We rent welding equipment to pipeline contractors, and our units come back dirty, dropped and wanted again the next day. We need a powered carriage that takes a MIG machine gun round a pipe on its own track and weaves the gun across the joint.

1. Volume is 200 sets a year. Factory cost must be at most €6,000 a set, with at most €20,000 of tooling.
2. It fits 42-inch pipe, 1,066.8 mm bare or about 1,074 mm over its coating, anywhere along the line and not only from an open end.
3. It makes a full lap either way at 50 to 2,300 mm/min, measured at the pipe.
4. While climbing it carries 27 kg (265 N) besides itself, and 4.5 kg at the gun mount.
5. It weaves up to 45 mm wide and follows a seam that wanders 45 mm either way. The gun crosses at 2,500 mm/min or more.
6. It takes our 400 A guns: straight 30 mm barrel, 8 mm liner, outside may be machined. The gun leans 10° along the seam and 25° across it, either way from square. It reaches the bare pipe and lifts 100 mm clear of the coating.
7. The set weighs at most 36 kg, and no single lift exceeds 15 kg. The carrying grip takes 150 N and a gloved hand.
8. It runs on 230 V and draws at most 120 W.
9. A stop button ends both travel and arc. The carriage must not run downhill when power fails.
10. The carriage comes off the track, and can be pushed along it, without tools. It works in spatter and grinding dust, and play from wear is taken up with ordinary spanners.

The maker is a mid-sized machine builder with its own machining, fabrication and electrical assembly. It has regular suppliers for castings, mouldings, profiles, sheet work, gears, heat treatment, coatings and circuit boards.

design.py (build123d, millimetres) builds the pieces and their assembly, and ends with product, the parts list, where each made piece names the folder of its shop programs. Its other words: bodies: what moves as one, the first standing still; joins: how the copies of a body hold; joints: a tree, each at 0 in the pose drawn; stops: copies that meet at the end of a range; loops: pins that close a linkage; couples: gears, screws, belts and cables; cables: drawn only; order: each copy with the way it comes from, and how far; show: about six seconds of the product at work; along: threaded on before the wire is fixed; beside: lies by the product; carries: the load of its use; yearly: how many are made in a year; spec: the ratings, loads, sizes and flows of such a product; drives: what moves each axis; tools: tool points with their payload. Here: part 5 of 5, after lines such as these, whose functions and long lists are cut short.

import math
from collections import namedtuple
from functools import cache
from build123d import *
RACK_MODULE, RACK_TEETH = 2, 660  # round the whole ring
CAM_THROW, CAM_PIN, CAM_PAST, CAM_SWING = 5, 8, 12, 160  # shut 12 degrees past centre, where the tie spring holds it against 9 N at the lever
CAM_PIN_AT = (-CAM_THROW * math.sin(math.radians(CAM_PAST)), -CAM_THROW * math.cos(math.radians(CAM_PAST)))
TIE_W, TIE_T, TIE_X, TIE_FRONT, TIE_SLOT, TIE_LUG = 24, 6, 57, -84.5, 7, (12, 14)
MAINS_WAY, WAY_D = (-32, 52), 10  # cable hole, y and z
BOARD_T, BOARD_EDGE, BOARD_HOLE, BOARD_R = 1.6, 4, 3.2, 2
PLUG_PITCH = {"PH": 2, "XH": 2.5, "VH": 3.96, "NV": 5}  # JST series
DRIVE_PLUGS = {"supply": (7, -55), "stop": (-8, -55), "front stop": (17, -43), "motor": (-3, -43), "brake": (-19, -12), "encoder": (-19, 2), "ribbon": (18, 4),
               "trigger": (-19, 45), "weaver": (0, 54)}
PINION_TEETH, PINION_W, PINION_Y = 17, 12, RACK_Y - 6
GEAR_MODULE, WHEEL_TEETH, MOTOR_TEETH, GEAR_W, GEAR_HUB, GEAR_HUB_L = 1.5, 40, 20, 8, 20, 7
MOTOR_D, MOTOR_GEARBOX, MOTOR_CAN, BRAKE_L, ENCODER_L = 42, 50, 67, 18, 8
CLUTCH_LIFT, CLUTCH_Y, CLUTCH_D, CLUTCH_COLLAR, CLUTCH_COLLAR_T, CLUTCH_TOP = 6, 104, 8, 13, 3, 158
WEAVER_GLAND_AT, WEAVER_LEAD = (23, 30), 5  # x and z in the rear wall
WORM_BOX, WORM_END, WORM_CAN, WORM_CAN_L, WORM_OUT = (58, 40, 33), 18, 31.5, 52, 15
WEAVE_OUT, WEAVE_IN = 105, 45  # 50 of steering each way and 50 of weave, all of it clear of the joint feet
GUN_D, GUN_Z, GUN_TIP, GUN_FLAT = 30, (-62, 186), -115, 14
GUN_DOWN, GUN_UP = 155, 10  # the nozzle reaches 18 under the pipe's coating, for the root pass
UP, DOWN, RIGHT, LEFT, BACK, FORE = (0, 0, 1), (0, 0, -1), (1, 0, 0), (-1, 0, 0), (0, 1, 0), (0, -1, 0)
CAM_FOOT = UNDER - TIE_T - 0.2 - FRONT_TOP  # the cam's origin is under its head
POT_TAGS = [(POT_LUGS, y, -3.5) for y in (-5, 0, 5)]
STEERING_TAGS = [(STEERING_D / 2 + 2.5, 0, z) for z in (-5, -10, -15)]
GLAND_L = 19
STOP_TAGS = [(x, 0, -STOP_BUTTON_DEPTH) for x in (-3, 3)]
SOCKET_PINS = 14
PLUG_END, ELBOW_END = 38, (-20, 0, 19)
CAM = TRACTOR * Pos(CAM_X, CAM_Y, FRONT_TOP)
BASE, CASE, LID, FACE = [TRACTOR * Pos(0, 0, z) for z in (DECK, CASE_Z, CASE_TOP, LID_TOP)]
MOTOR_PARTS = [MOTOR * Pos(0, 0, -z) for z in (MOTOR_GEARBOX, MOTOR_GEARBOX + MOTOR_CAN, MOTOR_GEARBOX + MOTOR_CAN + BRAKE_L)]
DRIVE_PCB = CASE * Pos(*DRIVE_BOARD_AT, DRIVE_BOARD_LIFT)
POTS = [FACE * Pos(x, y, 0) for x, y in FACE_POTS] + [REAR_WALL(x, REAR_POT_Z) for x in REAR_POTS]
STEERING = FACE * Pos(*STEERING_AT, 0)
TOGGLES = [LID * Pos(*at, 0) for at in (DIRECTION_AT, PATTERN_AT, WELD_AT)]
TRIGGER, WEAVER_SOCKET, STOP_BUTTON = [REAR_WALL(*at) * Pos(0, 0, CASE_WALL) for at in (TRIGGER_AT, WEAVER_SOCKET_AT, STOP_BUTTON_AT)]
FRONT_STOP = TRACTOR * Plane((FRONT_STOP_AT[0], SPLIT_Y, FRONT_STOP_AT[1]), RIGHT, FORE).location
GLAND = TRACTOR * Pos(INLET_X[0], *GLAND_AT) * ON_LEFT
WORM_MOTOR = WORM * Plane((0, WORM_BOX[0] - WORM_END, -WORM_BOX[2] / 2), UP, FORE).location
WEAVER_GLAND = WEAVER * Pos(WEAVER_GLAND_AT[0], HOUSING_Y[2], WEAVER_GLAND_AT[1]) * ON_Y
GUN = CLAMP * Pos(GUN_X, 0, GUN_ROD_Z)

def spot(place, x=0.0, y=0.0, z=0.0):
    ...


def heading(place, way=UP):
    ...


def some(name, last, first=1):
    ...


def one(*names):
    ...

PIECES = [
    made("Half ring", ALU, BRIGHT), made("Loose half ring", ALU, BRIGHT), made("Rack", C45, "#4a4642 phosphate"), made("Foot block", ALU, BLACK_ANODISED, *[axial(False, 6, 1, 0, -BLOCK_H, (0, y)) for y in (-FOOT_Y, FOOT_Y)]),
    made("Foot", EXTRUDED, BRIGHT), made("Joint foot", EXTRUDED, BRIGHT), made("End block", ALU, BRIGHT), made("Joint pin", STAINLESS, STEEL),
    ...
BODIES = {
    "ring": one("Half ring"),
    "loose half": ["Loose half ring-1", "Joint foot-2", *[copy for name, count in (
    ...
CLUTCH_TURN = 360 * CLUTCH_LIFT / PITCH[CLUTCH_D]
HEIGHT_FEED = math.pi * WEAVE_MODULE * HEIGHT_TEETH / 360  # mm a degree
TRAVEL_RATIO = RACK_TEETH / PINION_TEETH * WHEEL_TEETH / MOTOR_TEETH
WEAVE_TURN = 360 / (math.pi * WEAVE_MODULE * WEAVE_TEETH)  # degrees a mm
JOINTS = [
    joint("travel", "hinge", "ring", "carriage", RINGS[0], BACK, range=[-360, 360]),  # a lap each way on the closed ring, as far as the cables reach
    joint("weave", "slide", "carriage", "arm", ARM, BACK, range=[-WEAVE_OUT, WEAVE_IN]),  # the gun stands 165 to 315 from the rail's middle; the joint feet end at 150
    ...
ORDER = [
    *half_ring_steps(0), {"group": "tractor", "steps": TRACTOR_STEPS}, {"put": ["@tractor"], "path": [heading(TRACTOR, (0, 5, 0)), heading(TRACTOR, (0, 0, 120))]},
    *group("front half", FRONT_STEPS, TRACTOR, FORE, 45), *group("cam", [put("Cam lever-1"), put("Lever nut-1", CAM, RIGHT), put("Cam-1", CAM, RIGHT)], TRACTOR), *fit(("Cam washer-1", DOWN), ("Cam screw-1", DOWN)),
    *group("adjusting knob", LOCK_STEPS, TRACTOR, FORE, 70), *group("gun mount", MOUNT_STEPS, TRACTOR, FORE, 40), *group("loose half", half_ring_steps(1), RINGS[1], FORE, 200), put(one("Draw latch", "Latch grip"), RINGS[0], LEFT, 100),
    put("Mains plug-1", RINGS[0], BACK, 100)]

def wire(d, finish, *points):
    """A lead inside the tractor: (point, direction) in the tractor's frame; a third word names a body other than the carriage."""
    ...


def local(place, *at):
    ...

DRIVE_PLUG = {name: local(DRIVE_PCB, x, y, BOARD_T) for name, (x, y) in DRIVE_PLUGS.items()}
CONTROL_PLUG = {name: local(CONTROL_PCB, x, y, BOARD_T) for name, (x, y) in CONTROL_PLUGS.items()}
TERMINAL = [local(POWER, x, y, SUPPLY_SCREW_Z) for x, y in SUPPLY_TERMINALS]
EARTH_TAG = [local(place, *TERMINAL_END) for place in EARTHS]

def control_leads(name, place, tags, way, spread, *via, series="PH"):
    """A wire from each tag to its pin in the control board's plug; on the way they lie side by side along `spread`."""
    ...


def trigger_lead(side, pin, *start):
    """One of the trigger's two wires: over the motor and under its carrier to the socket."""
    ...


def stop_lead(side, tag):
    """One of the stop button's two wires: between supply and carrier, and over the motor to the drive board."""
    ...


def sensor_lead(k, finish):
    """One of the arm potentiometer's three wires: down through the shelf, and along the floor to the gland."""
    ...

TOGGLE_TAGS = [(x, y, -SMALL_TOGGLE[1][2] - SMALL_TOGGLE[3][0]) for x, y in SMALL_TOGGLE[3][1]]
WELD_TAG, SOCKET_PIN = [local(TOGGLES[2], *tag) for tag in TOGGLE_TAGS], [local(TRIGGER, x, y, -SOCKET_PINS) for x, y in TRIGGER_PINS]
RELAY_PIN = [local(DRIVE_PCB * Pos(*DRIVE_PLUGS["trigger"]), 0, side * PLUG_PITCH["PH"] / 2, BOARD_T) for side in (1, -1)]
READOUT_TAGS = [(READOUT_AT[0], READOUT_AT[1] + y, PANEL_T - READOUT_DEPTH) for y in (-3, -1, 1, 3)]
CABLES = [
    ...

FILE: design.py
    wire(2.2, "green plastic", (local(GLAND, -2, 0, -9), RIGHT), ((-115, 17, 53), UP), ((-122, 17, 61), (-0.5, -0.6, 0.6)), (EARTH_TAG[2], RIGHT)),
    wire(2.2, "green plastic", (EARTH_TAG[2], LEFT), ((-120, 2, 60), (0.5, -0.8, -0.3)), ((-106, 3, 44), (0.4, 0, -0.9)), (EARTH_TAG[1], FORE)),
    wire(2.2, "green plastic", (EARTH_TAG[1], BACK), ((-103, 1, 42), (-0.2, -0.2, 1)), ((-102, -24, 50), (0.5, -0.9, 0)), ((-90, MAINS_WAY[0], MAINS_WAY[1] - 1.5), RIGHT),
         ((-80, MAINS_WAY[0], MAINS_WAY[1] - 1.5), RIGHT), (EARTH_TAG[0], RIGHT)),
    wire(2.2, "green plastic", (EARTH_TAG[0], LEFT), ((-64, -48, 50), UP), (EARTH_TAG[4], RIGHT)),
    wire(2.2, "green plastic", (EARTH_TAG[4], LEFT), ((-64, -46, 76), (0, 0.2, 1)), (TERMINAL[2], BACK)),
    wire(2.2, "green plastic", (TERMINAL[2], FORE), ((-52, -35, 112), UP), ((-56, -18, 134), (-0.2, 0.8, 0.6)), (EARTH_TAG[3], BACK)),
    *[wire(2.2, finish, (TERMINAL[k], FORE), ((-46, y, TERMINAL[k][2] - 6), (1, 0, -0.6)), ((0, y + 4, 44), RIGHT), ((44, y, 64), RIGHT), (local(DRIVE_PCB * Pos(*DRIVE_PLUGS["supply"]), side * PLUG_PITCH["NV"] / 2, 0, BOARD_T), DOWN))
      for k, side, y, finish in ((4, -1, -36, "black plastic"), (6, 1, -33, "red plastic"))],
    *[wire(d, "black plastic", (local(place, 0, -r - 3, 3.5 - length), UP, "carrier"), ((18, y, 112), (1, 0.4, 0)), (DRIVE_PLUG[name], DOWN)) for name, d, place, r, length, y in (
        ("motor", 4, MOTOR_PARTS[0], MOTOR_D / 2, MOTOR_CAN, -20), ("brake", 3, MOTOR_PARTS[1], MOTOR_D / 2, BRAKE_L, -31), ("encoder", 3, MOTOR_PARTS[2], MOTOR_D / 2 - 2, ENCODER_L, -39))],
    wire(4, "black plastic", (DRIVE_PLUG["weaver"], UP), ((54, 88, 68), (-0.2, 0.9, 0.3)), (local(WEAVER_SOCKET, 0, 0, -SOCKET_PINS), (-1, 0.2, 0))),
    wire(WEAVER_LEAD, "black rubber", (local(WEAVER_SOCKET, *ELBOW_END), RIGHT), ((80, 137, 71), RIGHT), ((132, 137, 61), RIGHT), (local(WEAVER_GLAND, 0, 0, GLAND_L), FORE), (local(WEAVER_GLAND, 0, 0, -8), FORE)),
    wire(2, "black plastic", (local(WEAVER_GLAND, 0, 0, -8), FORE), (local(WORM_MOTOR, 0, -WORM_CAN / 2 - 3, 3.5 - WORM_CAN_L - ENCODER_L), (-0.5, -0.3, -0.8))),
    *[sensor_lead(k, finish) for k, finish in enumerate(("black plastic", "yellow plastic", "red plastic"), -1)],
    wire(1.5, "grey plastic", (RELAY_PIN[0], UP), ((44, 30, 78), FORE), ((43, -30, 100), (0, -0.7, 0.7)), (WELD_TAG[2], UP)),
    trigger_lead(1, SOCKET_PIN[1], (WELD_TAG[1], DOWN), ((39, -24, 104), BACK), ((34, 40, 104), (-0.3, 1, 0))),
    trigger_lead(-1, SOCKET_PIN[0], (RELAY_PIN[1], UP), ((28, 57, 92), (-0.4, 0, 1))),
    *[stop_lead(side, tag) for side, tag in zip((1, -1), STOP_TAGS)],
    *[wire(1.5, "red plastic", (local(FRONT_STOP, *tag), BACK), (local(DRIVE_PCB * Pos(*DRIVE_PLUGS["front stop"]), PLUG_PITCH["XH"] * side, 0, BOARD_T), DOWN)) for side, tag in zip((-1, 1), STOP_TAGS)],
    wire(5, "grey plastic", (DRIVE_PLUG["ribbon"], UP), ((52, 17, 100), (-1, 0, 0.6)), (CONTROL_PLUG["ribbon"], UP)),
    *control_leads("speed", POTS[0], POT_TAGS, DOWN, RIGHT, ((-33, -12, 116), (0.6, 0.8, 0))),
    *control_leads("width", POTS[1], POT_TAGS, DOWN, RIGHT, ((-11, -12, 116), BACK)),
    *control_leads("steering", STEERING, STEERING_TAGS, (1, -0.5, -0.3), UP, ((-12, 54, 123), (-0.3, -0.6, -0.7)), ((-24, 40, 113), (-0.7, -0.7, 0))),
    *control_leads("weave speed", POTS[2], POT_TAGS, (0.2, -1, 1), RIGHT, ((-62, 92, 141), (0.6, -0.8, 0)), ((-45, 74, 131), (0.3, -0.5, -0.8)), ((-31, 53, 116), (0.6, -0.8, 0))),
    *control_leads("left dwell", POTS[3], POT_TAGS, FORE, RIGHT, ((-34, 86, 131), (0.5, -0.8, -0.4)), ((-15, 55, 116), (0.4, -0.9, 0))),
    *control_leads("right dwell", POTS[4], POT_TAGS, FORE, RIGHT, ((10, 82, 133), (0, -1, -0.2)), ((5, 55, 118), FORE)),
    *control_leads("direction", TOGGLES[0], TOGGLE_TAGS, DOWN, RIGHT, ((4, -26, 120), BACK), ((3, -12, 120), BACK), series="XH"),
    *control_leads("pattern", TOGGLES[1], TOGGLE_TAGS, DOWN, RIGHT, ((-20, -26, 113), BACK), ((10, 28, 113), (0.4, 0.9, 0)), series="XH"),
    *control_leads("readout", FACE, READOUT_TAGS, DOWN, UP, ((33, 7, 120), (-0.9, -0.4, 0))),
]

product = {
    "name": "Orbital pipe welding carriage",
    "yearly": 200,
    "pieces": {name: entry for piece in PIECES for name, entry in piece.items()},
    "bodies": BODIES,
    "joins": [
        *[[f"Rack pin-{k}", piece, "press"] for k in range(1, 7) for piece in (f"Rack-{k}", "Half ring-1" if k < 4 else "Loose half ring-1")],
        *[[pin, "Rear half-1", "press"] for pin in some("Guide pin", 2) + one("Tie pin")], *[[pin, "Front half-1", "press"] for pin in some("Cam stop", 2)],
        *[[race, "Pinion shaft-1", "press"] for race in one("Front bearing inner ring", "Bearing inner ring")],
        ["Gear pin-1", "Gear wheel-1", "press"], ["Gear pin-1", "Pinion shaft-1", "press"], *[[post, "Case lid-1", "press"] for post in some("Lid standoff", 4)],
        *[[post, "Weaver lid-1", "press"] for post in some("Sensor standoff", 2)], ["Sensor pinion-1", "Sensor shaft-1", "press"], ["Boot tie-1", "Gun boot-1", "tie"],
        ["Readout-1", "Control face-1", "snap"], *[[f"Control knob-{k}", shaft, "press"] for k, shaft in enumerate(some("Potentiometer shaft", 5) + one("Steering shaft"), 1)],
        ["Earth stud-1", "Inlet box-1", "press"], ["Earth stud-2", "Case lid-1", "press"], ["Earth stud-3", "Drive case-1", "press"], ["Gap pad-1", "Drive base-1", "glue"],  # the pad's own adhesive
        ["Tower bush-1", "Clutch tower-1", "press"], ["Holder pin-1", "Gun holder-1", "press"], ["Holder pin-1", "Gun rod-1", "press"], ["Height bush-1", "Gun holder-1", "press"]],
    "joints": JOINTS,
    "stops": [
        {"joint": "weave", "at": -WEAVE_OUT, "between": ["Arm stop-2", "Wheel plate-1"]}, {"joint": "weave", "at": WEAVE_IN, "between": ["Arm stop-1", "Wheel plate-1"]},
        {"joint": "gun height", "at": -GUN_DOWN, "between": ["Height stop-2", "Gun holder-1"]}, {"joint": "gun height", "at": GUN_UP, "between": ["Height stop-1", "Gun holder-1"]},
        {"joint": "cam", "at": 0, "between": ["Cam lever-1", "Cam stop-1"]}, {"joint": "cam", "at": CAM_SWING, "between": ["Cam lever-1", "Cam stop-2"]},
        {"joint": "clutch", "at": 0, "between": ["Carrier-1", "Guide rod-1"]}, {"joint": "clutch", "at": CLUTCH_LIFT, "between": ["Carrier-1", "Clutch bridge-1"]}],
    "loops": [{"between": ["carriage", "cam"], "type": "slot", "at": spot(CAM, *CAM_PIN_AT, CAM_FOOT + TIE_T / 2), "axis": heading(CAM), "along": heading(CAM, RIGHT)}],
    "couples": [
        {"follows": "pinion", "drive": "travel", "ratio": RACK_TEETH / PINION_TEETH, "between": ["Pinion shaft-1", "Rack-2"]},
        {"follows": "travel motor", "drive": "pinion", "ratio": -WHEEL_TEETH / MOTOR_TEETH, "between": ["Motor gear-1", "Gear wheel-1"]},
        {"follows": "weave pinion", "drive": "weave", "ratio": WEAVE_TURN, "between": ["Weave pinion-1", "Arm rack-1"]},
        {"follows": "sensor pinion", "drive": "weave", "ratio": WEAVE_TURN, "between": ["Sensor pinion-1", "Arm rack-1"]},
        {"follows": "gun height", "drive": "height knob", "ratio": -HEIGHT_FEED, "between": ["Gun rack-1", "Height pinion-1"]},
        {"follows": "clutch", "drive": "clutch knob", "ratio": CLUTCH_LIFT / CLUTCH_TURN, "left": True, "between": ["Clutch nut-1", "Clutch screw-1"]}],
    "drives": [  # motor torque x ratio x 0.9 for the open teeth; the peaks are what the drivers' current limits allow
        {"joint": "travel", "by": one("Travel gearbox", "Travel output shaft"), "rated": 345, "peak": 430, "speed": round(360 / TRAVEL_RATIO, 1), "brake": True},
        {"joint": "weave", "by": one("Weave gearbox", "Weave output shaft"), "rated": 90, "peak": 135, "speed": 62}],
    "tools": [{"on": "Gun nozzle-1", "at": spot(GUN, 0, 0, GUN_TIP), "payload_kg": 4.5}],
    # 230 V 0.6 A: cord, T2A fuse in the live core, two-pole main switch, power supply.
    # Earth: the inlet box's stud, the rear half's screw, the base's screw, the case's stud, the supply's terminal, the lid's stud, each on bare metal.
    # 24 V 4.5 A: power supply to the drive board; all loads together take 3.8 A, and 4.2 A with both motors at their current limits.
    # 5 V 0.5 A: step-down module there, and over the sixteen-core lead to the control board. Both boards are lacquered.
    # Stop: the two buttons' closed contacts, each on two wires and in series on the drive board, 0.33 A, feed the brake, the trigger relay and the coil of the safety relay, through which both bridges get their 24 V.
    # A supervisor watches that line: under 21.6 V it drops the brake and tells the controller.
    # After a stop or a fault the controller waits for the direction switch's middle, which is the ordinary halt.
    # Travel motor, 2.8 A: DRV8874 limited to 3.5 A, and to 2.9 A while the weaver is driven, 4 mm lead; its fault output drops the brake. Brake, 0.3 A: MOSFET, 3 mm lead. Encoder: controller's inputs, 3 mm lead.
    # Weave motor, 0.6 A: DRV8871 limited to 0.9 A. With its encoder and the arm's potentiometer it has one seven-core lead, plugged in at the case's rear.
    # Gun trigger: relay contact, weld switch (off for a dry lap), socket, lead to the gun's connector.
    # Six potentiometers, direction switch, pattern switch and readout: control board, three wires each and four to the readout.
    # Plugs, JST: supply NV 2, travel motor VH 2, brake XH 2, each stop XH 3, encoder XH 4, weaver XH 7, trigger PH 2; potentiometers PH 3, switches XH 3, readout PH 4.
    # Patterns: steady travel, travel only during the dwells, a stop during the dwells; width 0 gives a straight bead.
    "cables": CABLES,
    "carries": [{"on": one("Gun holder"), "newtons": 45}],
    "beside": one("Draw latch", "Latch grip"),
    "order": ORDER,
    "show": [
        {"move": {"height knob": 120 / HEIGHT_FEED, "lead angle": 12, "work angle": 6}, "seconds": 1},
        *[{"move": {"travel": 4 * k, "weave": -25 * (-1) ** k}, "seconds": 0.9, "steady": True} for k in range(1, 6)],
        {"move": {"height knob": 0, "lead angle": 0, "work angle": 0, "weave": 20 - WEAVE_OUT}, "seconds": 1}],
    "spec": {"grams": 32000, "volts": 230, "watts": 120,
             "loads": [{"on": "Rear half-1", "newtons": 265}, {"on": "Handle-1", "newtons": 150, "way": [0, 0, 1]}]},
}
